# Powered leg exoskeleton for carrying loads

**Who and why**
- Research groups and field teams who walk with heavy packs. The load tires their backs and legs.
- They need a worn frame with two legs beside their own. It carries the pack to the ground and helps each stride.

**What it must do**
- Payload: 36 kg in a rucksack, walking at 1 m/s on level ground.
- At least 80% of the pack's weight reaches the ground through the frame.
- Hip assistance, each side: 48 N m rated, 130 N m peak, 223 degrees/s.
- Knee: resists 60 N m. Ankle: returns up to 40 N m.
- Free movement: hip 15° back to 50° forward, 5° in, 15° out, 15° of turn each way; knee 110°; ankle 15° down, 8° up.
- One hour of walking on a charge.
- A stop control within the wearer's reach. Stopping the assistance must not let a loaded knee fold.

**Fit**
- Hips up to 350 mm wide, thigh 500 mm round, hip joint 860 mm above the floor, shoe size 43.
- The clinic fits leg length and alignment with standard 30 mm prosthetic tubes and four-screw pyramids.
- The control computer is a PC/104 stack, 90 x 96 mm.

**Limits**
- Mass: 25 kg at most, with battery, shoes and empty rucksack.
- Width: 750 mm at most, standing with straight legs, to pass doorways.
- Outdoor use, including light rain.

**Making and money**
- Five sets a year.
- Aim: 40,000 euros a set for parts and labour.
- The maker is a small precision metalworking shop. It does no composite lay-up, and no moulds or dies will be bought for this volume.

---

## One leg carries everything at each step

I budget 9.0 kg for pelvis, pack and electronics and 6.7 kg for each leg. On one foot the frame carries (36 + 9.0 + 6.7) x 9.81 = 507 N, so I size for 540 N. The leg hangs 45 mm outside the pelvis, so the load also twists the structure above it.

The hip's 130 N m reaches the wearer at a thigh cuff 231 mm below the axis: 130 / 0.231 = 563 N. That sizes the cuff.

## Choices that shape the frame

| Question | Taken | Why the others lose |
|---|---|---|
| Hip drive | Ball-screw actuator behind the thigh | A 71 mm motor with some 60 mm of gearbox, between pelvis and leg, makes the frame at least 2 x (210 + 45 + 131) = 772 mm wide. The limit is 750 |
| Force control | Springs in series with the screw | With a stiff drive and a load cell, heel shocks reach the screw unsoftened |
| Knee | Magnetorheological damper | A motor can drive the leg, so a stop must cut it, and the knee folds. A damper can stay live |
| Pelvis | 7075 plate | Carbon needs a mould and a trade that the shop lacks. 6061-T6 has too little margin |
| Damper core | Mild steel | Cobalt-iron carries more flux but costs more. A 20.6 mm steel core is enough, which serves the price |

## 1700 N behind the thigh

The actuator's pivot is 70 mm behind and 42 mm below the hip axis. Its eye is 79 mm behind the thigh, 279 mm down.

- **Force:** rated, 0.177 N m x 2 (belt) x 2π / 0.003 m x 0.85 = 630 N. The motor's 0.48 N m peak gives 1700 N.
- **Torque:** the lever is 77 to 82 mm from 12° to 50° forward, so 630 N gives 48 N m and 1700 N gives 130. It is 68 mm with the thigh plumb and 43 mm at 20° back.
- **Speed:** 12,000 rpm gives 300 mm/s, or 223°/s on 77 mm and 210°/s on 82 mm.
- **Stroke:** the hip's 20° back to 60° forward needs 217.3 to 318.7 mm. The urethane buffers begin at 217 and 319.
- **Springs:** four die springs of 168 N/mm, preloaded 4 mm, act together at 672 N/mm. The peak moves them 2.5 mm; stops close at 3.5 mm, or 2350 N. A linear potentiometer reads this travel as force.
- **Bearings:** 1700 N stands 43.5 mm outside the pivot bearings, a moment of 74 N m, so these are a back-to-back angular-contact pair. The hip takes up to 2200 N on 40 mm. I count that as 5.3 kN on a crossed-roller bearing of 7.2 kN static rating. On one foot, with the actuator pushing at its peak, it comes to 7.9 kN, so a stronger bearing is needed.

## A hip joint outboard of the wearer's

The frame's legs are 510 mm apart. If the wearer's hip joints are 180 mm apart, each frame joint lies 165 mm further out, and its leg must shorten as it swings outward. Rollers in two cam slots slide a rod inside the thigh tube: 5 mm longer at 5° in, 10 mm shorter at 20° out. The knee bends for the rest.

A steeper slot would follow the wearer better but resist more. At 30° the slope is 48.5 mm/rad, so 540 N resists inward movement with 26 N m, plus about 3 for friction. The actuator pushes on the thigh tube, so its force bypasses the cam.

The same rod turns 20° each way in a housing above the knee.

## Braking 60 N m at the knee

The damper has 127 steel blades, 0.17 mm thick, with 0.03 mm of fluid between them. They overlap from 18.4 to 23.65 mm radius. At 35 kPa of shear, 126 gaps give 126 x 35,000 x 2π/3 x (0.02365³ - 0.0184³) = 64.6 N m.

The coil needs 440 turns x 1.25 A and uses 1.25² x 6.4 = 10 W. The inner spline is titanium and the through-bolts are stainless, so neither diverts the flux.

## Shank, ankle and shoe

The 30 x 2 mm shank tube has a section modulus of 1155 mm³; 60 N m bends it to 52 MPa. The tube is cut to the wearer.

At the ankle, a lever presses a urethane spring 40 mm ahead of the pivot. The spring is 18 mm thick, gives 180 N/mm, or 288 N m/rad, and reaches 40 N m at 8°. At 20 mm it would give 356 N m/rad, too stiff for the upward movement. The shoe hangs on a hinged link that rolls 12° each way.

## A pelvis of bent plate

A 6 mm plate wraps the back and both sides. Four ribs, two square spines and a 1.5 mm skin close its back to a box 25 mm deep. I estimate 216 MPa at peak drive, still to be tested: a factor of 2.3 on 7075-T6 (500 MPa), but 1.1 on 6061-T6 (240 MPa).

The 48 mm inner bend stretches the outside by 3 / 51 = 5.9%, too near the limit of hardened 7075. The plate is therefore rolled soft and aged afterwards, which needs an outside heat treater.

## Making five sets a year

| Pieces | Material | Process and what it asks |
|---|---|---|
| Harness | 7075-T6 | Laser, solution treatment, rolling, ageing; drilled last |
| Bearing housings | 6061-T6 | Turned, seat bored in the first chucking |
| Yoke, carriage plates, knee housing, forks | 7075-T6 | Milled; bores and pockets open to the cutter |
| Thigh and shank tubes | 6061-T6 | Sawn from drawn tube |
| Slide rod | 7075-T6 | Drawn tube, ground, hard anodised; four lengths |
| Bracket plates, foot plate, cuff band | 7075-T6 | Laser, then drilled and milled; flat outlines |
| Cam cheeks, pivot pins | 42CrMo4 | Milled or turned, hardened |
| Core, pole plates | S235 | Turned |
| Blades | DC01 | Laser, then ground on both faces |
| Inner spline, knee pyramid | Titanium grade 2 | Milled |
| Case and lid | 5052-H32 | Laser, folded |
| Cuff shell, gear guards | PA12 | Powder printed; no mould |
| Urethane springs, buffers | TPU | Cut from rod or tube |

Motors, screws, bearings, die springs, most pyramids, electronics, belt, rucksack and shoes are bought, except for the circuit boards on the legs and in the case.

## Power, leads and the stop

A 48 V, 5 Ah battery feeds hips and knees through separate fuses. Stop buttons on the case and the chest strap drop only the hips' contactor; the dampers stay live.

The thigh's and shank's leads leave the case, loop behind the actuator and are clamped at the thigh bracket; the shank's goes on round the knee. Small boards on thigh and shank condition the sensor signals.

## Assembly and service

1. Bond and screw the pelvis box; fit its bearing discs.
2. Build each thigh with its cam, rotor and cuff; put it into the hip bearing.
3. Build each actuator from its yoke outward; pin it at both ends.
4. Stack and seal the knee, fill it through two ports, then add shank and foot.
5. Mount belt, case and rucksack; lay the cables, seal the plugs on the leg boards and zero the sensors.

Four screws part the actuator from its pinned cap and expose the belt. Two clamp screws free the shank tube.

## Check against the brief

| Target | Verdict |
|---|---|
| 36 kg at 1 m/s; 80% to the ground | To be tested. The pack's middle lies 283 mm behind the hip axes: 36 x 9.81 x 0.283 = 100 N m, over twice one hip's rated torque. The wearer must lean forward or take part of it on the straps. The rucksack is shallow and tall for this, 200 mm deep and 590 high; one of 240 x 490 would make 107 N m. Even right at the frame sheet, 183 mm behind the axes, the load would leave 65 N m, so the wearer's share, also with the hips stopped, has to be worked out |
| Hip 48 / 130 N m | Not yet shown from 12° to 50° forward with the leg not swung sideways: 48.5 and 131 N m rest on an assumed efficiency of 0.85, which has to be measured. Missed elsewhere: peak 116 plumb, 73 at 20° back, about 121 at 12° forward and 20° out. The buyer must say if this will do; if not, the actuator must grow, with its springs and pivot, as 130 N m at 20° back takes 130 / 0.043 = 3020 N |
| Hip 223°/s | Missed in mid-range: 210. Nor can it be held together with 48 N m: that is 187 W from a 150 W motor. The same question stands: both at once take 187 / 0.85 = 220 W of motor |
| Knee 60 N m | 64.6 calculated, a thin margin; to be tested |
| Ankle 40 N m | Met by calculation, but only at 8°, with nothing to spare, so what it gives back has to be tested |
| Hip movement | Range met: 20° back, 60° forward, 5° in, 20° out, 20° turn. Not free inward: 5° takes 8 N m from a urethane spring at the hip and, on a loaded leg, over 30 from the cam. On one foot that only helps, as the load itself presses the leg inward with 146 N m; the buyer must say whether a leg may resist with both feet down |
| Knee 110° | 125° by its stops, about 121° with the leg fully out and turned. With the thigh plumb, fully in and turned out, the shoe meets the case first; to be tested |
| Ankle 15° / 8° | Range met: 20° / 10°. Not free upward: 8° takes 40 N m against the spring, as much as the brief wants back, so the buyer must say which of the two needs comes first. A 20 mm spring would take 50 |
| One hour | To be tested. 225 Wh are usable before the hips drop; both motors at their full 150 W would use 300 W |
| Stop | Partly met. The chest button is in reach and the dampers stay live, but 60 N m holds 507 N only up to 118 mm from the knee's axis; in a deeper bend the knee gives way against the brake. Without supply the knees are free. Each needs a lock that the leg's load closes against bending once a stop or lost supply cuts its holding current; its torque and width have to be worked out, and whether the pyramids and tubes, reckoned for 60 N m, bear that torque |
| Wearer and clinic | Partly met: 392 mm clear at the hip axis, 380 at the potentiometers above it, 332 inside the soft belt at the waist; the lined cuff is 2π x 80 = 503 mm round, the hip axes stand 404 + 426 + 30 = 860 mm up and the shoes are size 43; standard tubes and pyramids. The clinic can fit only the shank's length, as the thigh's tube is bonded in; whether that is enough is a question for the buyer. For the thigh, the shop fits one of four slide rods, from 10 mm shorter than drawn to 20 longer, and a shank lead to suit. The thigh can shorten by less than 15 mm: 25 part its tube from the housing above the knee, and 20° out takes 10. The knee's bend with the short rod has to be tested |
| PC/104 computer | Met: the case, 91.5 mm deep, holds a stack of 90 x 96 mm, 44 high |
| 25 kg | 9.0 + 2 x 6.7 = 22.4 kg by tally, without the knee locks and the larger hip bearing; to be weighed. My specification says 19.5, so the metal frame overruns it |
| 750 mm | Met: 659 mm over the motor mounts |
| Light rain | To be tested; the case is closed on top, but the leg boards are open. They are to be coated with acrylic lacquer and their plugs sealed with neutral-cure silicone, as the shank's feeds the knee brake |
| 40,000 euros | Not costed: parts and labour for five sets have to be priced before release. Plate, steel core, printed shells and bought prosthetic parts serve it |

Three more trade-offs stay open until wearers have tried them: the cam follows only part of the wearer's movement, the pelvis gives an estimated 2 mm at each hip, and sideways balance stays with the wearer. On one foot, 45 kg hang 255 mm inboard of the hip's hinge and the other leg's 6.7 kg 510 mm, which is 146 N m; its spring and cam hold about 45 by 5° in. The cam slots end there, all the brief asks, as a stop at 10° would let the pelvis drop twice as far. The 146 N m are 1640 N sideways on 88.8 mm; with 540 N along the leg, each cam roller takes 860 N of its 2500. The upper screw of each cheek is pulled with 2.5 kN, and with 3.3 at the actuator's peak push, two thirds of what an M4 of class 8.8 bears. The hip bearing is too weak for it: when the actuator pushes at its peak, 1700 - 540 = 1160 N on 40 mm add 46 N m, and with rollers on a 57 mm circle the 192 N m count as 1160 + 2 x 192 / 0.057 = 7.9 kN, over its 7.2. A larger one, with its housing and rotor, has to be worked out. Whether the harness's sides bear this twist along with the peak drive has to be tested.

Not yet in the model that follows, and holding up its release: knee locks, a stronger hip bearing, three of the four slide rods, the leg boards' lacquer and seals, the wearer's share of the pack's moment, the price of parts and labour, the buyer's answers.

design.py (build123d, millimetres) builds the pieces and their assembly, and ends with product, the parts list, where each made piece names the folder of its shop programs. Its other words: bodies: what moves as one, the first standing still; joins: how the copies of a body hold; joints: a tree, each at 0 in the pose drawn; stops: copies that meet at the end of a range; loops: pins that close a linkage; couples: gears, screws, belts and cables; springs: their two ends; cables: drawn only; order: each copy with the way it comes from, and how far; show: about six seconds of the product at work; stands: false if it is held, hung or bolted down; bends: pressed aside as the other moves; yearly: how many are made in a year; spec: the ratings, loads, sizes and flows of such a product; drives: what moves each axis; tools: tool points with their payload; balances: it walks, flies, swims or balances. Part 1 of 4:

FILE: design.py
"""Powered load-carrying leg a series elastic actuator at each hip, a fluid damper at each knee, a spring at each ankle."""

import math
from bisect import bisect
from itertools import accumulate

from build123d import *


# ---------------------------------------------------------------- links and pose
THIGH, SHANK, ANKLE_Z = 404, 426, 30  # hip to knee with the leg plumb, knee to ankle, ankle to floor
THIGH_POSE = 54
LEG_POSE = {"right": (10, 10), "left": (2, 6)}
FLEXION, ABDUCTION, YAW = (-20, 60), (-5, 20), 20  # the shoes are 310 apart with plumb legs, and about 160 apart with both 5 degrees in
KNEE_BEND, ANKLE_BEND, FOOT_ROLL = 125, (-20, 10), 12

# ---------------------------------------------------------------- shop standards
PITCH = {3: 0.5, 4: 0.7, 5: 0.8, 6: 1, 8: 1.25}
CLEAR = {3: 3.4, 4: 4.5, 5: 5.5, 6: 6.6}
LEAD_IN, RUN, TIGHT, END_PLAY = 0.5, 0.04, 0.03, 0.1  # chamfer; off a running shaft; on a pressed one; beside a hub
EDGE_BREAK = 0.2  # brushed off the cut edges of sheet that is too large for the tumbler
DOWEL_FIT = 0.02  # a dowel's hole is reamed so much under where it is pressed, and over where it slips
NIP = 0.2  # a bearing stands so much proud of its H7 seat and its k5 spigot, so that the retainers clamp its rings
TUBE_D, TUBE_WALL = 30, 2  # prosthetic pylon tube, 30 mm
PIN_D, PIN_HEAD, WIDE_GRIP, NARROW_GRIP = 10, (14, 2), 46, 34
CLIPS = {8: (16, 1), 6: (12, 0.7)}  # DIN 6799: outside and thickness by groove
BUSH_D, BUSH_L, BUSH_FLANGE = 13, 10, (16, 1.5)  # ISO 2795 flanged bush, 10 x 13 x 10
FORK_GAP = 31
HIP_BUSH = (PIN_D, 12, 12, 18, 1)  # ISO 3547 steel-backed PTFE: bore, seat, length and flange. The cuff's offset puts 16 MPa on it, 43 at the peak; it bears 140
HUB_W, HEAD_W = (FORK_GAP - 2 * (flange + END_PLAY) for flange in (BUSH_FLANGE[1], HIP_BUSH[4]))
SLIT, SLIT_DEPTH = 2.5, 14  # the width of the cutter
LUG_W, LUG_H, LUG_TIP, LUG_SCREW = 20, 10, 26, 21

# ---------------------------------------------------------------- pelvis
HARNESS_Y, HARNESS_T, HARNESS_BACK, HARNESS_BEND = 210, 6, -158, 48  # 392 clear between the gear guards, for hips up to 387
HARNESS_BAND = (-80, 25)  # the band's edges from the hip axis
HARNESS_NOSE, HARNESS_PEAK, HARNESS_KEEL = 50, 22, -95
WINDOW_D, WINDOWS = 64, [(way * 102, sum(HARNESS_BAND) / 2) for way in (-1, 1)]  # in the harness's back, for lightness
RIB_T, SKIN_T, SKIN_WRAP, RIB_SCREWS, RIB_SCREW_ANGLE = 8, 1.5, 60, (76, 120), 48  # ribs and a skin close the back to a box, so far round each corner
LEG_OUT = 45  # harness to the plane of the leg
PIVOT = (-70, -42)  # the actuator's pivot from the hip axis
HIP = dict(d=86, bore=50, race=66, wide=8, spigot=5, circle=78, screws=12)  # crossed-roller bearing 50 x 66 x 8, 7.2 kN static: 2200 N on an overhang of 40 counts as 5.3 kN, but the 146 N m on one foot with the peak push as 7.9, so it must grow
SWING = dict(d=66, bore=35, race=47, wide=14, spigot=8, circle=58, screws=10)  # two angular-contact bearings 71807-B, 35 x 47 x 7, back to back for the actuator's overhang
RACE_TOP, RING_T, SPIGOT_OVER, SPIGOT_PLAY = 8.5, 2.5, 3, 0.3
RACE_Z, SWING_Z = (RACE_TOP - disc["wide"] for disc in (HIP, SWING))
ROTOR_SEAT, ROTOR_TOP, ROTOR_PILOT, HUB_CIRCLE, CHEEK_HEAD = 18.5, 20, 10, 24, 6.5
POST_W, POST_FLOOR, SWING_FLANGE, SWING_RIM, TONGUE_W, KEEPER_T = 22, 28, 13, SWING["race"] - 5, 18, 4
SWING_WELL, GEAR_DISH = (16, 29), (80, 2.5)  # the pivot rotor is hollow and the hip gear dished, for lightness: diameter and depth
MODULE, GEAR_TEETH, PINION_TEETH, GEAR_Z, BACKLASH = 1, 88, 26, (-11, -7), 0.08
GEAR_FLOOR = GEAR_Z[0] + GEAR_DISH[1]
HIP_POT_LEADS, KNEE_POT_LEADS = 190, 245
POT_ANGLE, POT_R = 97, MODULE * (GEAR_TEETH + PINION_TEETH) / 2
POT_D, POT_L, POT_NECK, POT_SHAFT = 22, 10, (10, 0.75, 5), (6, 16)  # neck M10 x 0.75
PINION_HUB = (16, -17)
GUARD_WALL, GUARD_DEPTH, GUARD_EARS, GUARD_EAR_R = 2, (8, 14), (140, 265), 55  # depth over the gears and over the pinion's hub
BELT_Z, BELT_Y, BELT_FRONT, BELT_T, BELT_SCREW = (62, 144), 182, 122, 16, 105
KEEPERS, KEEPER_H = ((-16, 14), (18, 48)), 9
SPINE, SPINE_WALL, SPINE_Y, SPINE_Z = 25, 2, 52, (HARNESS_BAND[0], 620)
SPINE_BOLTS, PACK_BOLTS, CRUSH_D = (-62, 7), (230, 590), 10
PAD_T, PAD_WASHER, SHOULDER_STRAP, SHOULDER_FRONT = 5, (30, 1.5), (70, 125, 6), 120  # the shoulder harness; a strap's edges and thickness
CHEST_BOX, CHEST_Z = (44, 30), 450  # the wearer's stop button on the right strap
PACK_Z, PACK_W, PACK_DEEP = (170, 760), 340, 200  # shallow and tall, to keep the load near the hips
CASE_W, CASE_H, CASE_DEEP, CASE_T, LID_T, CASE_Z = 270, 296, 91.5, 1.5, 1, 5
CASE_POSTS = [(x, y) for x in (-122, 122) for y in (-136, 136)]
SOCKETS = {"shank": (-36, 22, 16), "thigh": (-12, 22, 12), "motor": (12, 22, 12), "hip": (36, 22, 12), "encoder": (24, 50, 12)}  # on each side wall: height, depth and thread
SWITCH_AT, METER_AT, METER_L, CHARGE_AT, CHEST_AT = (64, 62), (104, 62), 14, (-104, 62, 12), (104, 62, 12)
PANEL_PITCH, PLUG_L = {12: 1, 16: 0.75}, 38
PANEL_PLAY, BUTTON_HOLE, LID_HALF = 0.3, 22.3, CASE_H / 2 + 0.5 + LID_T
VENT_X, INLET, OUTLET = [12 * k for k in range(-8, 9)], (45, 4, 44), (-118, 4, 30)  # middle, width and length of the slots
CARD, CARD_HOLES, CARD_LIFT = (90, 96), [(x, y) for x in (-37, 37) for y in (-43, 43)], 10 - CASE_T  # PC/104 outline
BREAKOUT_AT, BOARD_T = (52, 82), 1.6
BREAKOUT_PLUGS = {"shank": (9, -38), "thigh": (24, -38), "hip": (27.5, -28), "Motor amplifier": (17, -28), "Damper amplifier": (5.5, -28)}  # right leg; the left's are mirrored
BREAKOUT_SUPPLY, BREAKOUT_STOP, BREAKOUT_HEADER = (39, 16), (39, 6), (-38, 6)
BREAKOUT_CHEST, BREAKOUT_PACK, BREAKOUT_WARMTH = (39, -5), (39, -27), (39, -16)
MODULES = {  # size, places in the case and fixing holes
    "Battery": ((220, 45, 72), [(0, -120)], [(x, y) for x in (-95, 95) for y in (-12, 12)]),
    "Motor amplifier": ((33, 97, 64), [(84, -35), (-84, -35)], [(0, -40), (0, 40)]),
    "Damper amplifier": ((33, 97, 48), [(20, -35), (-20, -35)], [(0, -40), (0, 40)]),
    "Computer": ((*CARD, 44), [(-52, 82)], CARD_HOLES),
    "Converter 12 V": ((25, 51, 22), [(115, 98)], [(0, -18), (0, 18)]),
    "Converter 5 V": ((25, 51, 22), [(-115, 98)], [(0, -18), (0, 18)]),
    "Contactor": ((24, 44, 34), [(117, -68)], [(0, -15), (0, 15)]),
    "Fuse holder": ((18, 44, 26), [(-117, -68)], [(0, -15), (0, 15)]),
}

# ---------------------------------------------------------------- thigh, measured down from the hip
CAM_R, CAM_SLOPE, CAM_PIN_D, CAM_PIN_PLAY = 84, 30, 8, 0.5  # the pressure angle is 35 at most; under 540 N the pin gives way by 0.2 of its play in the head
ROLLER, ROLLER_SHIM = (7, 16, 7.8), (13, 0.5)  # needle track roller RSTO5: bore, outside and width; a shim on each side guides it
CHEEK_T, CHEEK_SCREW, CHEEK_FOOT, CAM_WALL = (WIDE_GRIP - FORK_GAP) / 2, 7, 16, 6
HEAD_D, HEAD_TOP, HEAD_END, HEAD_FLAT = 32, 38, 36, 14.5
SPRING_LEVER, HIP_SPRING_D, HIP_SPRING_SEAT = 15, 18, 17
BARREL, TUBE_SPIGOT = (44, 108, 138), TUBE_D - 2 * TUBE_WALL - 0.15  # the head's bore, shoulder and end
ROD_D, ROD_BORE, ROD_TOP, SLIDE_BUSH = 20, 12, 73, (22, 15)  # drawn tube 20 x 4 in steel-backed PTFE bushes 20 x 22 x 15
THIGH_TUBE_END, SLEEVE_L, SLEEVE_RIM = 264, 22, 2
COLLARS, COLLAR_T, COLLAR_W, COLLAR_BACK, COLLAR_SCREWS, COLLAR_CLAMP = (208, 254), 14, 38, -35, (-19.5, -30), 23
BRACKET_T, BRACKET_SPAN, EYE = (WIDE_GRIP - COLLAR_W) / 2, (191, 265), (-79, 279)
TRUNK_D, CLAMP_HIGH, LEAD_CLAMP = 5, 20, (2, 14)  # cable clamps: the cable, and its height on the post
THIGH_CLAMPS = {"shank": (-58, -271), "trunk": (-40, -220), "actuator": (-30, -238)}
SENSOR_U = sum(COLLARS) / 2
FRAME_T, SCREW_POCKET = 6, (10, 3)
RAIL, RAIL_X, RAIL_PITCH = (90, 12, 8), -6, 25  # miniature ball guide MGN12: length, width and height
BLOCK, BLOCK_HOLES, BLOCK_SPAN = (34.7, 27, 13), (15, 20), 40  # its blocks MGN12C, 3.9 kN static: 570 N at the cuff puts 1.7 kN on each
CUFF_SPRING, SPRING_LANE, GAUGE_LANE, LANE_X, LANE_Z, POST_T = (12.5, 6.3, 28), 20.5, 35, -12, 12.5, 6  # ISO 10243 yellow, 12.5 x 32, fitted 28
CUFF_X, ARM_T, ARM_BOSS, DISC_D, DISC_T, DISC_CIRCLE, SWIVEL, SWIVEL_STOP = 68, 9, 1, 46, 6, 12, 15, 30
SWIVEL_BUSH, SWIVEL_WASHER = (22, 25, 10), (26, 44, 1.5)  # ISO 3547 and ISO 6525, steel-backed PTFE: the cuff's 62 N m puts 14 MPa on the washers
SWIVEL_PLAY, SWIVEL_RUN = 0.3, 0.08  # end play over both washers, the arm and the glue; off the hub, so that a tilt lands on the washers before the bush
CUFF_R, CUFF_WALL, CUFF_L, CUFF_ARC, CUFF_BACK, LINER_T = 85, 3, 130, (-170, 10), 24, 5  # for a thigh 500 round, whose middle lies so far behind the swivel
BAND_W, BAND_ARC, BAND_DEEP, BAND_GRIP, BAND_SCREWS = 15, (-165, 0), (5, 15), 12.5, (-15, -45, -115, -150)  # depth at its tips and its root
LINER_ARC = (CUFF_ARC[0] + 14, CUFF_ARC[1] + 3)
STRAP_W, STRAP_T, STRAP_AT, STRAP_SCREW = 38, 2, 40, (-88, 45)
THIGH_BOARD, THIGH_BOARD_HOLES, BOARD_LIFT = (22, 50), [(0, -21), (0, 21)], 5
THIGH_PLUGS = {"trunk": (0, 13), "actuator": (-5, -13), "cuff": (5, -13)}
YAW_L, YAW_D, YAW_BAND, YAW_NECK = 70, 36, 12, (32, 25)  # up from the knee's pyramid
YAW_FLOOR, YAW_BUSH, YAW_WASHER = 21, (23, 15), (10, 20, 1.5)  # two bushes 20 x 23 x 15, their middles 34 apart, and a thrust washer
YAW_PIN, YAW_PIN_Z = (6, 32), 40

# ---------------------------------------------------------------- actuator, measured from its pivot
YOKE, CAP_TOP, CAP_ROOF = (36, 50), 17, 21
GUIDE_D, GUIDES, GUIDE_END, GUIDE_STUD, GUIDE_THREAD, GUIDE_BUSH_D = 8, [(-23, 0), (23, 0)], 222, 10, 10, 10  # the rods end short of the shank of a fully bent knee
TIES, TIE_D, PLATE_T, PLATE_LOBES = [(-7, -21), (7, 21)], 8, 10, (8, 10)
DIE_SPRING, SPRING_TRAVEL, PLATE_GAP = (20, 10, 28), 3.5, 21  # ISO 10243 red, 20 x 32, fitted 28
NUT_SEAT, SEAT_D, SEAT_MOUTH, SEAT_WAY, SEAT_PILOT = 2, DIE_SPRING[0] + 1, 44, 12, DIE_SPRING[1] - 0.2  # the springs' seats are sunk in the plates
END_SEAT = DIE_SPRING[2] - PLATE_GAP - NUT_SEAT
CROSS_Z, PUSH_L, NOSE_W, NOSE_R = 45, 38, 16, 14  # from the eye
FRONT_Z = CROSS_Z + PLATE_T + PUSH_L
NUT_Z = FRONT_Z + PLATE_T + PLATE_GAP
REAR_Z = NUT_Z + PLATE_T + PLATE_GAP
BALL_SCREW, LEAD, SCREW_SPAN, JOURNAL_D, SCREW_WELL = 10, 3, (22, 201), 8, 11  # the well in the cross head ends so far from the eye
BALL_NUT = (21, 20, 18, 9)  # body, its length, nose M18 x 1, its length
NUT_BOSS = (22.5, 7.5)  # sets the nut back: with the buffers pressed home it ends at 199, on its screw
THRUST, RETAINER_T, RETAINER_SCREWS = (22, 11), 2.5, [(14 * math.cos(a), 14 * math.sin(a)) for a in map(math.radians, (45, 135, 225, 315))]
THRUST_END = YOKE[1] + NIP
MOTOR_ANGLE, MOTOR_R, MOTOR_D, MOTOR_L, MOTOR_PILOT, MOTOR_CIRCLE, MOTOR_WEB = 253, 54.8, 40, 71, 15, 22, 4
PULLEY_TEETH, BELT_PITCH, BELT_AT, BELT_W, BELT_SET = (18, 36), 3, 31, 6, 1  # HTD 192-3M-6
CAP_SCREWS = [(17.5, 17.5), (-17.5, 17.5), (-28, -19), (13.5, -31)]
MOTOR_CLAMP = (200, 40)  # the clamp of the motor's lead on the yoke's rim: angle and place
LEAD_TIE = (76, -30)  # the tie of the potentiometer's lead on a push tube: its place from the eye, and the lead's angle
BUFFER, BUFFER_BORE, BUFFER_SEAT, BUFFER_WASHER, GAUGE_AT, STOP_AT = (16, 11), 8, 4, 2, (10, -10), (-11, 11)
STROKE = (YOKE[1] - BUFFER_SEAT + BUFFER[1] + REAR_Z + PLATE_T / 2, GUIDE_END - 2 * BUFFER[1] + NUT_Z - PLATE_T / 2)
LINEAR_POT = (8, 26, 3)  # body M8 x 1, its length, plunger
EYE_BEARING = (19, 6, 16, 9)  # ISO 12240-1 GE10: outside, its width, ball, its width

# ---------------------------------------------------------------- knee and shank, measured down from the knee
DOME_D, DOME_R, PYRAMID, PYRAMID_SLOPE, PYRAMID_STUD = 32, 26, (12.5, 4.5, 15), 10, (12, 1, 12)  # four-screw prosthetic pyramid
RECEIVER_D, RECEIVER_BORE, RECEIVER, SET_SCREW_Z = 38, 22.5, (1, 20), 10.5
ADAPTER_D, ADAPTER_BAND, ADAPTER_L, ADAPTER_FLOOR = 35, 37, 46, 21
PYRAMID_BASE, PYRAMID_ROUND, PYRAMID_ROOT = 4.5, 21, (3.4, 3.2)  # the knee's own: its plate, its corners, and the height and radius of its root
PYRAMID_SCREWS, PYRAMID_DOWELS = [(x, y) for x in (-10.7, 10.7) for y in (-18.4, 18.4)], [(-9, 0), (9, 0)]
BLADES, BLADE_T, BLADE_GAP = 127, 0.17, 0.03  # ground on both faces to within 0.002, so that the stack keeps its gaps
STACK = BLADES * BLADE_T + (BLADES + 1) * BLADE_GAP
LAND = STACK - 4 * END_PLAY  # the housing's splined length: it runs 0.2 clear of each pole plate
KNEE_D, KNEE_BORE, SEAL_BORE, KEYS, KEY_W, KEY_TIP = 60, 48.1, 51, 6, 4, 25.2
KNEE_RACE = (44.45, 53.98, 4.76)  # thin-section bearing 1 3/4 x 2 1/8 x 3/16 inch
POLE_T, POLE_GAP, SEAL_GROOVE = 5.6, 0.6, (48.4, 2)  # the O-ring is squeezed by 13%
CORE_D, CORE_STUB, SPLINE, SCALLOP, KNEE_BOLT_CIRCLE, KNEE_DOWEL = 20.6, (10, 3), (25.6, 36), (21.5, 5.5), 30.4, 3
PORTS = (180, 300)  # to fill and to bleed, each into a keyway and clear of the stop bars
LEAD_HOLE, LEAD_D, LEAD_WAY = (0, -11.6), 2.5, (0, -13.5)
POLE_FACE = STACK / 2 + POLE_T
KNEE_HALF = POLE_FACE + POLE_GAP + KNEE_RACE[2]
FORK_IN, FORK_T, FORK_R, FORK_RECESS, FORK_WEB = KNEE_HALF + 0.5, 8, 32, 40, 3
BOSS_TOP, BOSS_W, POST_R = 43, 32, 35.5
STOP_BAR, STOP_SLEEVE = (21, 29), (10, 6, 46)
SPIDER_T, SPIDER_CIRCLE, POT_ARM = 3, 52, (5.5, 11.5)
SHANK_BOARD, SHANK_BOARD_AT, SHANK_BOARD_HOLES = (64, 44), (-4, -96), [(x, y) for x in (-28, 28) for y in (-18, 18)]
SHANK_PLUGS = {"trunk": (-27, 0), "knee": (-16, 16.5), "coil": (-7, 16.5), "aft": (4, 16.5), "fore": (16, 16.5)}
GAUGE, GAUGE_X, GAUGE_W, GAUGE_WALL, GAUGE_WINDOW = (120, 136, 196), 25, 36, 5, (142, 183)
GAUGE_SCREWS, GAUGE_DOWELS = ([(way * x, -sum(GAUGE[:2]) / 2) for way in (-1, 1)] for x in (9, 18))
WRAP = (137, 171, 0.8)

# ---------------------------------------------------------------- foot, measured from the ankle
LEVER_TOP, LEVER_ARM, LEVER_TIP, LEVER_HEEL = 34, 6, 52, 16
LEVER_GROOVE, GROOVE_W, GROOVE_FLOOR = (29, 42), 12, 11
FOOT, FOOT_W, FOOT_T, SOLE_T = (-63, 157), 50, 6, 3
FOOT_TOP = SOLE_T + FOOT_T - ANKLE_Z
CLEVIS_L, CLEVIS_BASE, CLEVIS_SCREWS = 44, 4, [(x, y) for x in (-8, 8) for y in (-19.25, 19.25)]
TOE_SCREWS, TOE_WASHER = [(x, 0) for x in (70, 113, 137)], (18, 2)
ANKLE_SPRING_X, ANKLE_SPRING_D, ANKLE_SPRING_SEAT = 40, 18, 2
LINK_X, LINK_W, LINK_T, LINK_LOW, LINK_TAIL, LINK_CRANK, LINK_END = -41, 35, 7, -3, 20, (26, 52), 118  # heights from the top of the foot plate
ROLL_Z, ROLL_R, ROLL_PIN, ROLL_BUSH = 12, 8, (8, 35), (8, 10, 9.5, 15, 1)  # ISO 3547 steel-backed PTFE: bore, seat, length and flange
CLAMP_W, CLAMP_T, CLAMP_GAP, CLAMP_SCREW = 36, 3, 21, 11
SHOE_AT, SHOE_SOLE, SHOE_SCREWS, LACES = (-58, 100), 22, (90, 110), (158, 174, 190, 206, 222)
SHOE = [(0, -31, 31, 88), (40, -37, 37, 98), (85, -39, 39, 108), (138, -43, 44, 120), (170, -46, 49, 96), (205, -48, 52, 74), (245, -41, 49, 60), (284, -26, 38, 52)]
HEEL_TAB, TONGUE_LOOP, TAB_W = ((1, 40, 2), (4, 98, 3)), (146, 110, 10), 16
SHOE_SEAM, SHOE_VAMP, SHOE_QUARTER = 1, [(176, 36, 5), (300, 42, 0), (300, 90, 0), (236, 90, 0), (228, 54, 6), (180, 62, 8)], [(44, 44, 8), (132, 36, 6), (124, 78, 8), (66, 54, 20), (36, 66, 4)]  # panels set under the stitched rand, heel and saddle


# ================================================================ features
def polar(r, angle):
    return r * math.cos(math.radians(angle)), r * math.sin(math.radians(angle))


def circle(d, count, start=0):
    """Evenly spaced places on a circle."""
    return [polar(d / 2, start + 360 * k / count) for k in range(count)]


def taut(*wheels):
    """The outline of a band drawn anticlockwise round circles (x, y, r); a negative r is a hollow."""
    normals = [math.atan2(b[1] - a[1], b[0] - a[0]) - math.acos((a[2] - b[2]) / math.dist(a[:2], b[:2])) for a, b in zip(wheels, wheels[1:] + wheels[:1])]
    on = lambda w, t: (w[0] + w[2] * math.cos(t), w[1] + w[2] * math.sin(t))
    with BuildSketch() as sketch:
        with BuildLine():
            for k, w in enumerate(wheels):
                a, b = normals[k - 1], normals[k]
                if w[2]:
                    turn = (b - a) % math.tau if w[2] > 0 else -((a - b) % math.tau)
                    ThreePointArc(on(w, a), on(w, a + turn / 2), on(w, b))
                Line(on(w, b), on(wheels[(k + 1) % len(wheels)], b))
        make_face()
    return sketch.sketch


def cornered(*corners):
    """A polygon through corners (x, y, r), anticlockwise, each rounded by its r."""
    wheels = []
    for before, (x, y, r), after in zip(corners[-1:] + corners[:-1], corners, corners[1:] + corners[:1]):
        a, b = (Vector(p[0] - x, p[1] - y).normalized() for p in (before, after))
        centre = Vector(x, y) + (a + b) * (r / abs(a.cross(b).Z))
        wheels.append((centre.X, centre.Y, math.copysign(r, b.cross(a).Z)))
    return taut(*wheels)


def box(x0, x1, y0, y1, r=0):
    return cornered((x0, y0, r), (x1, y0, r), (x1, y1, r), (x0, y1, r))


def arc_slot(r, width, start, end):
    with BuildSketch() as sketch:
        with BuildLine(mode=Mode.PRIVATE) as path:
            CenterArc((0, 0), r, start, end - start)
        SlotArc(path.edge(), width)
    return sketch.sketch


def sector(r0, r1, start, end):
    with BuildSketch() as sketch:
        with BuildLine():
            arcs = [CenterArc((0, 0), r, start, end - start) for r in (r0, r1)]
            for t in (0, 1):
                Line(arcs[0] @ t, arcs[1] @ t)
        make_face()
    return sketch.sketch


def half_section(*points):
    """A turned outline through (diameter, z). A third number is a chamfer at that corner; ("R", radius) between two points is an arc."""
    corners = [p for p in points if p[0] != "R"]
    path = []
    for p in points:
        if p[0] == "R" or len(p) == 2:
            path.append(p if p[0] == "R" else Vector(p[0] / 2, p[1]))
            continue
        k, here = corners.index(p), Vector(p[0] / 2, p[1])
        path += [here + (Vector(q[0] / 2, q[1]) - here).normalized() * p[2] for q in (corners[k - 1], corners[(k + 1) % len(corners)])]
    with BuildSketch(Plane.XZ) as sketch:
        with BuildLine():
            last, radius = path[-1], None
            for p in path:
                if isinstance(p, tuple):
                    radius = p[1]
                    continue
                RadiusArc(last, p, radius) if radius else Line(last, p)
                last, radius = p, None
        make_face()
    return sketch.sketch


def ring(bore, d, z0, z1, edge=0):
    """The half section of a plain ring, with its edges chamfered."""
    ends = (edge,) if edge else ()
    inner = ends if bore else ()
    return half_section((bore, z0, *inner), (d, z0, *ends), (d, z1, *ends), (bore, z1, *inner))


def slab(sketch, z0, z1, mode=Mode.ADD, on=Plane.XY):
    extrude(on.offset(z0) * sketch, z1 - z0, dir=on.z_dir, mode=mode)


def break_edges(piece, t):
    """Chamfers both rims of all that has been cut through a sheet so far."""
    broad = [edge for face in piece.faces() if 2 * face.area > t * sum(e.length for e in face.edges()) for edge in face.edges()]
    chamfer([edge for edge in broad if broad.count(edge) == 1], EDGE_BREAK)


def top(z):
    return Plane.XY.offset(z)


def under(z):
    """A face that looks down; places on it are given as seen from above."""
    return Plane((0, 0, z), (1, 0, 0), (0, 0, -1))


def side(origin, normal):
    return Plane(origin, z_dir=normal)


def sink(face, spots, section):
    spots = [(x, -y) for x, y in spots] if face.z_dir.Z < -0.999 else spots
    tool = Solid.revolve(section.face(), 360, Axis.Z)
    with Locations(*[face.location * Pos(x, y) for x, y in spots]):
        add(tool, mode=Mode.SUBTRACT)


def hole(face, d, depth, spots=((0, 0),), lead_in=0, pilot=None):
    """Holes into a face. pilot: (diameter, further depth) of the drilling under a blind thread or reamed seat."""
    mouth = [(d + 2 * lead_in, 0), (d, -lead_in)] if lead_in else [(d, 0)]
    end = [(0, -depth)]
    if pilot:
        end = [(pilot[0], -depth), (pilot[0], -depth - pilot[1]), (0, -depth - pilot[1] - pilot[0] / 2 * math.tan(math.radians(20)))]
    sink(face, spots, half_section((0, 0), *mouth, (d, -depth), *end))


def blind_thread(face, d, depth, spots=((0, 0),), pitch=None):
    pitch = pitch or PITCH[d]
    hole(face, d, depth, spots, pilot=(round(d - pitch, 1), round(1.6 * pitch + 0.1, 1)))


def blind_seat(face, d, depth, spots=((0, 0),)):
    hole(face, d, depth, spots, pilot=(d - 0.2, 0.7))


def countersunk(face, m, depth, spots=((0, 0),)):
    hole(face, CLEAR[m], depth, spots, lead_in=(2.24 * m - CLEAR[m]) / 2)  # ISO 10642 head


def gear(teeth):
    """An involute spur gear with a tooth on +x."""
    pitch, pressure = MODULE * teeth / 2, math.radians(20)
    base, root, tip = pitch * math.cos(pressure), pitch - 1.25 * MODULE, pitch + MODULE
    involute = lambda a: math.tan(a) - a
    half = lambda r: math.degrees((math.pi * MODULE / 2 - BACKLASH) / (2 * pitch) + involute(pressure) - involute(math.acos(min(base / r, 1))))
    with BuildSketch() as sketch:
        with BuildLine():
            for k in range(teeth):
                at = 360 * k / teeth
                flanks = [[polar(r, at + way * half(r)) for r in (root, pitch, tip)] for way in (-1, 1)]
                for flank in flanks:
                    ThreePointArc(*flank)
                Line(flanks[0][2], flanks[1][2])
                Line(flanks[1][0], polar(root, at + 360 / teeth - half(root)))
        make_face()
    return sketch.sketch


def section(x, y0, y1, z0, z1, n, mid):
    """The outline across X at x: y0 to y1 wide at height mid, z0 to z1 high. n: 2 an ellipse, 3 full, 6 nearly square."""
    y, half, edges = (y0 + y1) / 2, (y1 - y0) / 2, []
    for high in (z1 - mid, z0 - mid):
        turns = [k * math.pi / 400 for k in range(401)]
        rise = [abs(math.sin(t)) ** (2 / n) if 0 < k < 400 else 0 for k, t in enumerate(turns)]
        fine = [Vector(x, y + half * math.copysign(abs(math.cos(t)) ** (2 / n), math.cos(t)), mid + high * r) for t, r in zip(turns, rise)]
        run = [0, *accumulate((b - a).length for a, b in zip(fine, fine[1:]))]
        spots = [(bisect(run, s := run[-1] * k / 12) - 1, s) for k in range(1, 12)]
        points = [fine[0], *(fine[i] + (fine[i + 1] - fine[i]) * ((s - run[i]) / (run[i + 1] - run[i])) for i, s in spots), fine[-1]]
        ways = [Vector(0, 0, way * high).normalized() * (run[-1] / 12) for way in (1, -1)]
        edges.append(Edge.make_spline(points, ways, parameters=list(range(13)), scale=False))
    return Wire(edges)


def rounded(s, depth, how):
    """Rows that close the end s over depth: a "dome", or a barrel about "z"."""
    x, y0, y1, z0, z1, n, mid = s
    y, out = (y0 + y1) / 2, []
    for f in (0.12, 0.2, 0.3, 0.4, 0.5, 0.6, 0.7, 0.8, 0.87, 0.93, 0.97, 0.99, 1):
        fz = f if how == "dome" else 1 - (1 - f) ** 4 * 1.3
        out.append((x + depth * (1 - math.sqrt(1 - f * f)), y + (y0 - y) * f, y + (y1 - y) * f, mid + (z0 - mid) * fz, mid + (z1 - mid) * fz, n, mid))
    return out


def even(rows, count=28):
    """Rows at even steps, on curves that pass through the given ones and never overshoot them."""
    steps = [math.hypot(b[0] - a[0], max(abs(v - u) for u, v in zip(a[1:5], b[1:5]))) for a, b in zip(rows, rows[1:])]
    rates = [[(v - u) / h for u, v in zip(a, b)] for a, b, h in zip(rows, rows[1:], steps)]
    slopes = [rates[0], *([2 * p * q / (p + q) if p * q > 0 else 0 for p, q in zip(a, b)] for a, b in zip(rates, rates[1:])), rates[-1]]
    out = []
    for i in range(count):
        s, k = i * sum(steps) / (count - 1), 0
        while k < len(steps) - 1 and s > steps[k]:
            s, k = s - steps[k], k + 1
        t, h = s / steps[k], steps[k]
        out.append([(1 + 2 * t) * (1 - t) ** 2 * a + t * (1 - t) ** 2 * h * p + t * t * (3 - 2 * t) * b + t * t * (t - 1) * h * q for a, b, p, q in zip(rows[k], rows[k + 1], slopes[k], slopes[k + 1])])
    return out


def body(rows, start, end, at=Plane.XY):
    """A smooth solid along X through rows (x, y0, y1, z0, z1, n, mid), closed at each end by (depth, how)."""
    rows = rounded(rows[0], *start) + rows[1:-1] + rounded(rows[-1], -end[0], end[1])[::-1]
    return Solid.make_loft([at * section(*r) for r in even(rows)])


def left_hand(part):
    with BuildPart() as piece:
        add(part)
        mirror(about=Plane.XZ, mode=Mode.REPLACE)
    return piece.part


def cam_radius(abduction):
    """Hip to cam roller: the slot shortens the leg as it swings out. With 540 N on the leg, 30 N m moves it in from plumb, 3 of them for friction."""
    return CAM_R * math.cos(math.radians(CAM_SLOPE)) / math.cos(math.radians(abduction - CAM_SLOPE))


CAM_ENDS = [polar(cam_radius(a), a - 90) for a in ABDUCTION]
POT_AT, MOTOR_AT = polar(POT_R, POT_ANGLE), polar(MOTOR_R, MOTOR_ANGLE)
GUARD_SCREWS = [polar(GUARD_EAR_R, a) for a in GUARD_EARS]
HUB_SCREWS, MOTOR_SCREWS = circle(HUB_CIRCLE, 3, 180), [(MOTOR_AT[0] + x, MOTOR_AT[1] + y) for x, y in circle(MOTOR_CIRCLE, 3, MOTOR_ANGLE + 60)]
CHEEK_SCREWS = [(x, y * (FORK_GAP + CHEEK_T) / 2) for x in (-CHEEK_SCREW, CHEEK_SCREW) for y in (-1, 1)]
CHEEK_DOWELS = [(0, y * (FORK_GAP + CHEEK_T) / 2) for y in (-1, 1)]
KNEE_DOWELS, PORT_WAYS = circle(KNEE_BOLT_CIRCLE, 3, 30)[:2], [Vector(*polar(1, a)) for a in PORTS]
BRACKET_SCREWS = [(x, -u) for u in COLLARS for x in COLLAR_SCREWS]
KNEE_BOLTS, SPIDER_SCREWS, DISC_SCREWS = circle(KNEE_BOLT_CIRCLE, 3, 90), circle(SPIDER_CIRCLE, 3, 65), circle(DISC_CIRCLE, 2)
STOP_BARS = [STOP_BAR, polar(math.hypot(*STOP_BAR), math.degrees(math.atan2(STOP_BAR[1], -STOP_BAR[0])) + KNEE_BEND)]
SHANK_BOARD_SCREWS = [(SHANK_BOARD_AT[0] + x, SHANK_BOARD_AT[1] + y) for x, y in SHANK_BOARD_HOLES]
MODULE_SCREWS = [(x + p, y + q) for _, places, holes in MODULES.values() for x, y in places for p, q in holes]
BREAKOUT_SCREWS = [(BREAKOUT_AT[0] + x, BREAKOUT_AT[1] + y) for x, y in CARD_HOLES]
CASE_BOLTS = [(x, z - CASE_Z) for x in (-SPINE_Y, SPINE_Y) for z in SPINE_BOLTS]
DOME_CENTRE = -math.sqrt(DOME_R**2 - (DOME_D / 2) ** 2)
SHANK_TUBE = (GAUGE[2] + ADAPTER_FLOOR, SHANK - LEVER_TOP - ADAPTER_FLOOR)
ROD_END, YAW_PIN_U = (THIGH - BOSS_TOP - z for z in (YAW_FLOOR, YAW_PIN_Z))
ARM_Z, BLOCKS = FRAME_T + BLOCK[2], [RAIL_X + way * BLOCK_SPAN / 2 for way in (-1, 1)]
RAIL_SCREWS = [(RAIL_X + (k - 1.5) * RAIL_PITCH, 0) for k in range(4)]
SWIVEL_STOPS = [(CUFF_X - SWIVEL_STOP, way * (BAND_W / 2 + 2 + SWIVEL_STOP * math.sin(math.radians(SWIVEL))) / math.cos(math.radians(SWIVEL))) for way in (1, -1)]
DISC_HUB_L, ROLLER_AT = ARM_T + ARM_BOSS + 2 * SWIVEL_WASHER[2] + SWIVEL_PLAY, TUBE_D / 2 + END_PLAY + ROLLER_SHIM[1]
KNEE_SEAT, CAM_CLIP = BOSS_TOP - PYRAMID_BASE, ROLLER_AT + ROLLER[2] + ROLLER_SHIM[1] + END_PLAY
KNUCKLE_W, LINK_SCREWS = CLAMP_GAP - 2 * (ROLL_BUSH[4] + END_PLAY), [(x * (CLAMP_W + CLAMP_GAP) / 4, y * CLAMP_SCREW) for x in (-1, 1) for y in (-1, 1)]
SLIT_Z = FOOT_TOP + ANKLE_Z + LINK_LOW
BLOCK_SCREWS = [(x + p * BLOCK_HOLES[0] / 2, q * BLOCK_HOLES[1] / 2) for x in BLOCKS for p in (-1, 1) for q in (-1, 1)]
FRAME_SCREWS, POST_X = [(x, y + SENSOR_U) for x, y in BRACKET_SCREWS], [LANE_X + way * (PLATE_T / 2 + CUFF_SPRING[2]) for way in (-1, 1)]
CUFF_POT_X = LANE_X + PLATE_T / 2 + PLATE_GAP  # its plunger is the same as the actuator's
CUFF_OUT, BAND_PAD = CUFF_R + CUFF_WALL, CUFF_R + CUFF_WALL + BAND_DEEP[1]
MOTOR_CLAMP_WAY = Vector(*polar(1, MOTOR_CLAMP[0]))
MOTOR_CLAMP_AT = Vector(*MOTOR_AT, -MOTOR_CLAMP[1]) + MOTOR_CLAMP_WAY * (MOTOR_D / 2 + 2)
WALL_SOCKETS = [*((name, way, *place) for way in (1, -1) for name, place in SOCKETS.items()), ("charge", -1, *CHARGE_AT), ("stop", 1, *CHEST_AT)]
SKIN_R = HARNESS_BEND + HARNESS_T + SPINE
BEND_X, SKIN_Y, CASE_X = HARNESS_BACK + HARNESS_T + HARNESS_BEND, HARNESS_Y - SKIN_R, HARNESS_BACK - SPINE - SKIN_T - PAD_T
RIBS, BELT_SCREWS = (HARNESS_BAND[0] + RIB_T / 2, HARNESS_BAND[1] - RIB_T / 2), [(y, BELT_SCREW) for y in (-SPINE_Y, SPINE_Y)]
CHEST = (HARNESS_BACK + SHOULDER_FRONT + SHOULDER_STRAP[2], -sum(SHOULDER_STRAP[:2]) / 2, CHEST_Z)


# ================================================================ pelvis
def harness_side():
    """One side of the harness, from the start of its bend forward; it blends into both edges of the band."""
    low, high = HARNESS_BAND
    return taut((BEND_X, low, 0), (BEND_X + 1, low - 25, -25), (PIVOT[0] + 10, HARNESS_KEEL + 40, 40), (0, 0, HARNESS_NOSE), (*POT_AT, HARNESS_PEAK), (BEND_X + 12, high + 40, -40), (BEND_X, high, 0))


def wrapped(back, half, r):
    """A plan that is rounded at the back, and ends where the harness's bends do."""
    return cornered((back, -half, r), (0, -half, 0), (0, half, 0), (back, half, r)) - box(BEND_X, 0, -half, half)


def skin_faces(way, z):
    """Where the screws of one rib enter the skin."""
    out, back = Vector(*polar(1, 180 - way * RIB_SCREW_ANGLE)), HARNESS_BACK - SPINE - SKIN_T
    return [*(side((back, way * y, z), (-1, 0, 0)) for y in RIB_SCREWS), side(Vector(BEND_X, way * SKIN_Y, z) + out * (SKIN_R + SKIN_T), out)]


def skin_end(way):
    """What lies beyond the end of the skin."""
    return taut(*[(BEND_X + x, way * SKIN_Y + y, 0) for x, y in ((0, 0), polar(2 * SKIN_R, way * 90), polar(2 * SKIN_R, 180 - way * SKIN_WRAP))][::way])


def rib_exits():
    """Where the ribs' tapped holes come out of the harness, on the wearer's side"""
    plan = wrapped(HARNESS_BACK + HARNESS_T, HARNESS_Y - HARNESS_T, HARNESS_BEND).face()
    room = Solid.extrude(Pos(0, 0, HARNESS_BAND[0]) * plan, Vector(0, 0, HARNESS_BAND[1] - HARNESS_BAND[0]))
    return [side(room.find_intersection_points(Axis(face.origin, -face.z_dir))[0][0], -face.z_dir) for way in (1, -1) for z in RIBS for face in skin_faces(way, z)]


def make_harness():
    """The front wall of the pelvis's box, and both its sides."""
    inner = HARNESS_Y - HARNESS_T
    with BuildPart() as piece:
        slab(wrapped(HARNESS_BACK, HARNESS_Y, HARNESS_BEND + HARNESS_T), *HARNESS_BAND)
        slab(wrapped(HARNESS_BACK + HARNESS_T, inner, HARNESS_BEND), *HARNESS_BAND, Mode.SUBTRACT)
        for y in (inner, -HARNESS_Y):
            slab(harness_side(), y, y + HARNESS_T, on=Plane.XZ)
        hole(Plane.YZ.offset(HARNESS_BACK + HARNESS_T), WINDOW_D, HARNESS_T, WINDOWS)
        break_edges(piece, HARNESS_T)
        face = Plane.XZ.offset(HARNESS_Y)
        for (x, z), disc in (((0, 0), HIP), (PIVOT, SWING)):
            hole(face, disc["race"] + SPIGOT_OVER, 2 * HARNESS_Y, [(x, z)])
            hole(face, 3, 2 * HARNESS_Y, [(x + p, z + q) for p, q in circle(disc["circle"], disc["screws"])])
        hole(face, POT_NECK[0], 2 * HARNESS_Y, [POT_AT])
        hole(face, 3, 2 * HARNESS_Y, GUARD_SCREWS)
        hole(Plane.YZ.offset(HARNESS_BACK + HARNESS_T), CLEAR[6], HARNESS_T, [(y, z) for y in (-SPINE_Y, SPINE_Y) for z in SPINE_BOLTS])
        for face in (face for way in (1, -1) for z in RIBS for face in skin_faces(way, z)):
            hole(face, 3, 2 * SPINE)
        for face in rib_exits():
            hole(face.offset(1), 3, 2, lead_in=1 + LEAD_IN)
    return piece.part


def rib_outline():
    with BuildSketch() as sketch:
        add(wrapped(HARNESS_BACK - SPINE, HARNESS_Y, SKIN_R))
        for cut in (wrapped(HARNESS_BACK, HARNESS_Y, HARNESS_BEND + HARNESS_T), skin_end(1), box(2 * HARNESS_BACK, 0, -HARNESS_Y, SPINE_Y + SPINE / 2)):
            add(cut, mode=Mode.SUBTRACT)
    return sketch.sketch


def make_harness_rib():
    """Bonded between the harness and its skin, along each edge from the spine outward"""
    with BuildPart() as piece:
        slab(rib_outline(), -RIB_T / 2, RIB_T / 2)
        for face in skin_faces(1, 0):
            hole(face, CLEAR[3], 2 * SPINE)
    return piece.part


def make_harness_skin():
    """Closes the box behind the spines, which are its bulkheads"""
    back = HARNESS_BACK - SPINE
    with BuildPart() as piece:
        slab(wrapped(back - SKIN_T, HARNESS_Y + SKIN_T, SKIN_R + SKIN_T), *HARNESS_BAND)
        for cut in (wrapped(back, HARNESS_Y, SKIN_R), skin_end(1), skin_end(-1)):
            slab(cut, *HARNESS_BAND, Mode.SUBTRACT)
        break_edges(piece, SKIN_T)
        hole(Plane.YZ.offset(back), CLEAR[6], SKIN_T, [(y, z) for y in (-SPINE_Y, SPINE_Y) for z in SPINE_BOLTS])
        for face in (face for way in (1, -1) for z in RIBS for face in skin_faces(way, z)):
            hole(face, CLEAR[3], 2 * SKIN_T)
    return piece.part


def housing(disc):
    shoulder, spigot, seat, face = disc["race"] - 4, disc["race"] + SPIGOT_OVER - SPIGOT_PLAY, RACE_TOP - disc["wide"], RACE_TOP - NIP
    with BuildPart() as piece:
        revolve(half_section((shoulder, -disc["spigot"]), (spigot, -disc["spigot"], LEAD_IN), (spigot, 0), (disc["d"], 0, LEAD_IN), (disc["d"], face, LEAD_IN), (disc["race"], face, LEAD_IN), (disc["race"], seat), (shoulder, seat)))
        hole(top(face), CLEAR[3], face, circle(disc["circle"], disc["screws"]))
    return piece.part


def retaining_ring(disc):
    with BuildPart() as piece:
        revolve(ring(disc["race"] - 4, disc["d"], 0, RING_T))
        hole(top(RING_T), CLEAR[3], RING_T, circle(disc["circle"], disc["screws"]))
    return piece.part


def make_hip_housing():
    return housing(HIP)


def make_pivot_housing():
    return housing(SWING)


def make_hip_ring():
    return retaining_ring(HIP)


def make_pivot_ring():
    return retaining_ring(SWING)


def make_hip_rotor():
    """+x runs down the thigh. The cheeks sit either side of the land across its face."""
    flange, end = HIP["race"] - 6, RACE_Z + NIP
    with BuildPart() as piece:
        revolve(half_section((ROTOR_PILOT, end, LEAD_IN), (HIP["bore"], end, 0.3), (HIP["bore"], RACE_TOP), (flange, RACE_TOP), (flange, ROTOR_TOP), (ROTOR_PILOT, ROTOR_TOP)))
        for y in (FORK_GAP / 2, -FORK_GAP / 2 - flange):
            slab(box(-flange, flange, y, y + flange), ROTOR_SEAT, ROTOR_TOP, Mode.SUBTRACT)
        hole(top(ROTOR_TOP), HIP_SPRING_D + 0.2, ROTOR_TOP - HIP_SPRING_SEAT, [(SPRING_LEVER, 0)])
        hole(under(end), CLEAR[4], ROTOR_SEAT - end, CHEEK_SCREWS)
        hole(under(end), 7.4, CHEEK_HEAD - end, CHEEK_SCREWS)
        hole(under(end), 4 - DOWEL_FIT, ROTOR_SEAT - end, CHEEK_DOWELS)
        blind_thread(under(end), 4, 10, HUB_SCREWS)
    return piece.part


def make_hip_gear():
    """Clamps the hip bearing's inner ring and turns the potentiometer"""
    pilot, boss = ROTOR_PILOT - RUN, HIP["bore"] + 4
    with BuildPart() as piece:
        slab(gear(GEAR_TEETH), *GEAR_Z)
        revolve(half_section((0, GEAR_Z[1]), (boss, GEAR_Z[1]), (boss, RACE_Z, LEAD_IN), (pilot, RACE_Z), (pilot, RACE_Z + 3, LEAD_IN), (0, RACE_Z + 3)))
        hole(under(GEAR_Z[0]), *GEAR_DISH)
        countersunk(under(GEAR_FLOOR), 4, RACE_Z - GEAR_FLOOR, HUB_SCREWS)
    return piece.part


def make_pot_pinion():
    hub, end = PINION_HUB
    with BuildPart() as piece:
        slab(gear(PINION_TEETH), *GEAR_Z)
        revolve(half_section((0, end), (hub, end, LEAD_IN), (hub, GEAR_Z[0]), (0, GEAR_Z[0])))
        hole(top(GEAR_Z[1]), POT_SHAFT[0], GEAR_Z[1] - end, lead_in=0.3)
        hole(side((hub / 2, 0, (end + GEAR_Z[0]) / 2), (1, 0, 0)), 3, hub / 2)
    return piece.part


def make_gear_guard():
    """Keeps the wearer's clothes out of the gears. It is shallow on the hip's axis, where the wearer is widest"""
    wheels = [(0, 0, MODULE * GEAR_TEETH / 2 + 3), (*POT_AT, MODULE * PINION_TEETH / 2 + 3)]
    (shallow, deep), well = GUARD_DEPTH, PINION_HUB[0] + 3
    with BuildPart() as piece:
        slab(taut(*[(x, y, r + GUARD_WALL) for x, y, r in wheels]), -shallow, 0)
        fillet(piece.edges().group_by(Axis.Z)[0], 3)
        with Locations((*POT_AT, -deep)):
            Cylinder(well / 2 + GUARD_WALL, deep, align=(Align.CENTER, Align.CENTER, Align.MIN))
        fillet(piece.edges().group_by(Axis.Z)[0], 3)
        for x, y in GUARD_SCREWS:
            slab(taut((x, y, 5), (0.8 * x, 0.8 * y, 7)), -3, 0)
        slab(taut(*wheels), GUARD_WALL - shallow, 0, Mode.SUBTRACT)
        hole(top(0), well, deep - GUARD_WALL, [POT_AT])
        hole(top(0), CLEAR[3], 3, GUARD_SCREWS)
    return piece.part


def make_gear_guard_left():
    return left_hand(make_gear_guard())

def make_pivot_rotor():
    """+x runs down the actuator; the cross pin lies along y."""
    flange, gap = SWING_RIM, TONGUE_W + 2 * (BUSH_FLANGE[1] + END_PLAY)
    with BuildPart() as piece:
        revolve(half_section((0, SWING_Z + NIP), (SWING["bore"], SWING_Z + NIP, LEAD_IN), (SWING["bore"], RACE_TOP), (flange, RACE_TOP), (flange, SWING_FLANGE), (0, SWING_FLANGE)))
        slab(box(-POST_W / 2, POST_W / 2, -NARROW_GRIP / 2, NARROW_GRIP / 2, 2), SWING_FLANGE, LEG_OUT + POST_W / 2)
        slab(box(-POST_W, POST_W, -gap / 2, gap / 2), POST_FLOOR, LEG_OUT + POST_W, Mode.SUBTRACT)
        hole(side((0, NARROW_GRIP / 2, LEG_OUT), (0, 1, 0)), PIN_D, NARROW_GRIP, lead_in=0.3)
        hole(under(SWING_Z + NIP), *SWING_WELL)
        blind_thread(under(SWING_Z + NIP), 4, 9.5, HUB_SCREWS)
    return piece.part


def make_pivot_keeper():
    """Clamps the pivot bearings' inner rings; its rim runs close in the housing and keeps the grease in"""
    with BuildPart() as piece:
        revolve(ring(0, SWING_RIM, SWING_Z - KEEPER_T, SWING_Z))
        countersunk(under(SWING_Z - KEEPER_T), 4, KEEPER_T, HUB_SCREWS)
    return piece.part


def make_spine():
    with BuildPart() as piece:
        slab(box(-SPINE / 2, SPINE / 2, -SPINE / 2, SPINE / 2), *SPINE_Z)
        slab(box(*[v * (SPINE / 2 - SPINE_WALL) for v in (-1, 1, -1, 1)]), *SPINE_Z, Mode.SUBTRACT)
        hole(Plane.YZ.offset(SPINE / 2), CLEAR[6], SPINE, [(0, z) for z in SPINE_BOLTS + PACK_BOLTS])
        hole(Plane.YZ.offset(SPINE / 2), CLEAR[5], SPINE, [(0, BELT_SCREW)])
        hole(Plane.YZ.offset(SPINE_WALL - SPINE / 2), CRUSH_D, SPINE_WALL, [(0, z) for z in (*SPINE_BOLTS, BELT_SCREW, *PACK_BOLTS)])
    return piece.part


def make_crush_sleeve():
    """Lets the bolts draw up without squashing the spine"""
    return tube(CLEAR[6], CRUSH_D - 0.2, SPINE - SPINE_WALL, 0.2)


def channel(half, deep, t):
    """The section of a bent U of sheet, open toward +y."""
    return cornered((-half, 0, 2 * t), (half, 0, 2 * t), (half, deep, 0), (half - t, deep, 0), (half - t, t, t), (t - half, t, t), (t - half, deep, 0), (-half, deep, 0))


def make_case():
    with BuildPart() as piece:
        slab(channel(CASE_W / 2, CASE_DEEP, CASE_T), -CASE_H / 2, CASE_H / 2, on=Plane.XZ)
        fillet(piece.edges().filter_by(Axis.X).group_by(Axis.Z)[-1], CASE_T + 1)
        break_edges(piece, CASE_T)
        hole(top(CASE_T), CLEAR[3], CASE_T, MODULE_SCREWS)
        hole(top(CASE_T), 4.2, CASE_T, BREAKOUT_SCREWS)  # M3 self-clinching standoffs
        hole(top(CASE_T), CLEAR[4], CASE_T, CASE_POSTS)
        hole(top(CASE_T), 8.7, CASE_T, CASE_BOLTS)  # M6 self-clinching nuts
        for _, way, y, z, d in WALL_SOCKETS:
            hole(side((way * CASE_W / 2, y, z), (way, 0, 0)), d + PANEL_PLAY, CASE_T)  # M12 and M16 panel sockets
        hole(Plane.YZ.offset(CASE_W / 2), BUTTON_HOLE, CASE_W, [SWITCH_AT])  # IEC 60947 22 mm: stop button on the right, main switch and battery gauge on the left
        hole(side((-CASE_W / 2, *METER_AT), (-1, 0, 0)), BUTTON_HOLE, CASE_T)
    return piece.part


def make_case_lid():
    """+y points down. Air comes in below and leaves at the back, under the rucksack; the top is closed against rain"""
    with BuildPart() as piece:
        slab(channel(LID_HALF, CASE_DEEP + LID_T, LID_T), -CASE_W / 2, CASE_W / 2, on=Plane.YZ)
        for face, (middle, wide, long) in ((Plane.XZ.offset(-LID_HALF), INLET), (Plane.XY, OUTLET)):
            with BuildSketch(face):
                with Locations(*[(x, middle) for x in VENT_X]):
                    SlotOverall(long, wide, rotation=90)
            extrude(amount=LID_T, mode=Mode.SUBTRACT)
        break_edges(piece, LID_T)
        hole(top(LID_T), CLEAR[4], LID_T, CASE_POSTS)
    return piece.part


def bare_board(size, holes):
    with BuildPart() as piece:
        slab(box(-size[0] / 2, size[0] / 2, -size[1] / 2, size[1] / 2), 0, BOARD_T)
        hole(top(BOARD_T), 3.2, BOARD_T, holes)
    return piece.part


def make_breakout_board():
    return bare_board(CARD, CARD_HOLES)


def make_thigh_board():
    return bare_board(THIGH_BOARD, THIGH_BOARD_HOLES)


def make_shank_board():
    return bare_board(SHANK_BOARD, SHANK_BOARD_HOLES)


# ================================================================ thigh
def make_cam_cheek():
    """+x points away from the wearer, +y up the thigh."""
    foot, reach = ROTOR_SEAT - LEG_OUT, ROLLER[1] / 2 + CAM_WALL
    with BuildPart() as piece:
        slab(taut((foot + 1, CHEEK_FOOT - 1, 1), (foot + 1, 1 - CHEEK_FOOT, 1), (foot - 3, -32, -10), (*CAM_ENDS[0], reach), (*CAM_ENDS[1], reach), (0, 3, CHEEK_FOOT - 3)), -CHEEK_T / 2, CHEEK_T / 2)
        slab(taut(*[(*p, ROLLER[1] / 2 + RUN) for p in CAM_ENDS]), -CHEEK_T, CHEEK_T, Mode.SUBTRACT)
        slab(taut((-6, -24, 5.5), (-8, -64, 5.5), (18, -49, 5.5), (7, -20, 5.5)), -CHEEK_T, CHEEK_T, Mode.SUBTRACT)
        hole(top(CHEEK_T / 2), PIN_D, CHEEK_T, lead_in=0.3)
        hole(under(-CHEEK_T / 2), PIN_D, 1, lead_in=0.3)
        for y in (-CHEEK_SCREW, CHEEK_SCREW):
            blind_thread(side((foot, y, 0), (-1, 0, 0)), 4, 9.5)
        blind_seat(side((foot, 0, 0), (-1, 0, 0)), 4 + DOWEL_FIT, 7)
    return piece.part


def make_thigh_head():
    """Swings between the cheeks and carries the thigh tube, so the actuator's force goes by its pin and not through the cam."""
    (roof, shoulder, end), (seat, deep), bore = (-u for u in BARREL), SLIDE_BUSH, ROD_D + 0.5
    point = roof + bore / 2 * math.tan(math.radians(20))
    with BuildPart() as piece:
        revolve(half_section((0, point), (bore, roof), (bore, end + deep), (seat, end + deep), (seat, end, 0.3), (TUBE_SPIGOT, end, LEAD_IN), (TUBE_SPIGOT, shoulder), (TUBE_D, shoulder, LEAD_IN), (TUBE_D, -HEAD_END), (HEAD_D, 1 - HEAD_END), (HEAD_D, HEAD_TOP - 12), ("R", -12), (HEAD_D - 24, HEAD_TOP), (0, HEAD_TOP)))
        for x in (HEAD_W / 2, -HEAD_W / 2 - HEAD_D):
            slab(box(x, x + HEAD_D, -HEAD_D, HEAD_D), -HEAD_END, HEAD_TOP, Mode.SUBTRACT)
        for y in (HEAD_FLAT, -HEAD_FLAT - HEAD_D):
            slab(box(-HEAD_D, HEAD_D, y, y + HEAD_D), -HEAD_END, HEAD_TOP, Mode.SUBTRACT)
        slab(taut(*[(0, way * (CAM_PIN_PLAY - 0.05) - cam_radius(a), CAM_PIN_D / 2 + CAM_PIN_PLAY) for way, a in zip((1, -1), ABDUCTION)]), -TUBE_D, TUBE_D, Mode.SUBTRACT, Plane.YZ)
        for way in (-1, 1):
            hole(side((way * HEAD_W / 2, 0, 0), (way, 0, 0)), HIP_BUSH[1], HEAD_W, lead_in=LEAD_IN)
    return piece.part


def make_slide_sleeve():
    """Holds the lower bush in the end of the thigh tube, z = 0."""
    seat, deep = SLIDE_BUSH
    high, bore = SLEEVE_L - SLEEVE_RIM, ROD_D + 0.5
    with BuildPart() as piece:
        revolve(half_section((seat, -SLEEVE_RIM, 0.3), (TUBE_D, -SLEEVE_RIM, LEAD_IN), (TUBE_D, 0), (TUBE_SPIGOT, 0), (TUBE_SPIGOT, high, LEAD_IN), (bore, high), (bore, deep - SLEEVE_RIM), (seat, deep - SLEEVE_RIM)))
    return piece.part


def make_slide_rod():
    """Runs inside the thigh from the cam pin down; its lower end is the yaw joint's shaft."""
    with BuildPart() as piece:
        revolve(half_section((ROD_BORE, -ROD_END), (ROD_D - RUN, -ROD_END, 1), (ROD_D - RUN, -ROD_TOP, 1), (ROD_BORE, -ROD_TOP)))
        hole(side((ROD_D / 2, 0, -CAM_R), (1, 0, 0)), CAM_PIN_D, ROD_D)
        hole(side((ROD_D / 2, 0, -YAW_PIN_U), (1, 0, 0)), YAW_PIN[0] - DOWEL_FIT, ROD_D)
    return piece.part


def clip_groove(d, groove, z, way=1):
    """A DIN 6799 groove that begins at z."""
    far = z + way * (CLIPS[groove][1] + 0.1)
    return [(d, z), (groove, z), (groove, far), (d, far)]


def make_cam_pin():
    """Pressed through the slide rod in the middle; each end is the inner race of a roller."""
    tight, free, step = CAM_PIN_D + TIGHT, CAM_PIN_D - RUN, ROLLER_AT - ROLLER_SHIM[1]
    race, end = ROLLER[0] - RUN, CAM_CLIP + 2.5
    half = [(tight, ROD_D / 2 - 0.5), (free, ROD_D / 2), (free, step), (race, step), *clip_groove(race, 6, CAM_CLIP), (race, end, LEAD_IN), (0, end)]
    with BuildPart() as piece:
        revolve(half_section(*[(d, -z, *edge) for d, z, *edge in half[::-1]], *half))
    return piece.part


def pivot_pin(grip):
    shank, (head, high) = PIN_D - RUN, PIN_HEAD
    with BuildPart() as piece:
        revolve(half_section((0, -grip - 3.5), (shank, -grip - 3.5, 0.8), *clip_groove(shank, 8, -grip - END_PLAY, -1)[::-1], (shank, 0), (head, 0), (head, high, LEAD_IN), (0, high)))
    return piece.part


def make_pivot_pin():
    return pivot_pin(WIDE_GRIP)


def make_cross_pin():
    return pivot_pin(NARROW_GRIP)


def tube(bore, d, length, edge=0):
    with BuildPart() as piece:
        revolve(ring(bore, d, 0, length, edge))
    return piece.part


def make_hip_spring():
    """Urethane, 85 Shore A: 425 N/mm on its 15 mm lever is 96 N m a radian. The head meets it only inward of plumb"""
    return tube(0, HIP_SPRING_D, LEG_OUT - HEAD_FLAT - HIP_SPRING_SEAT)
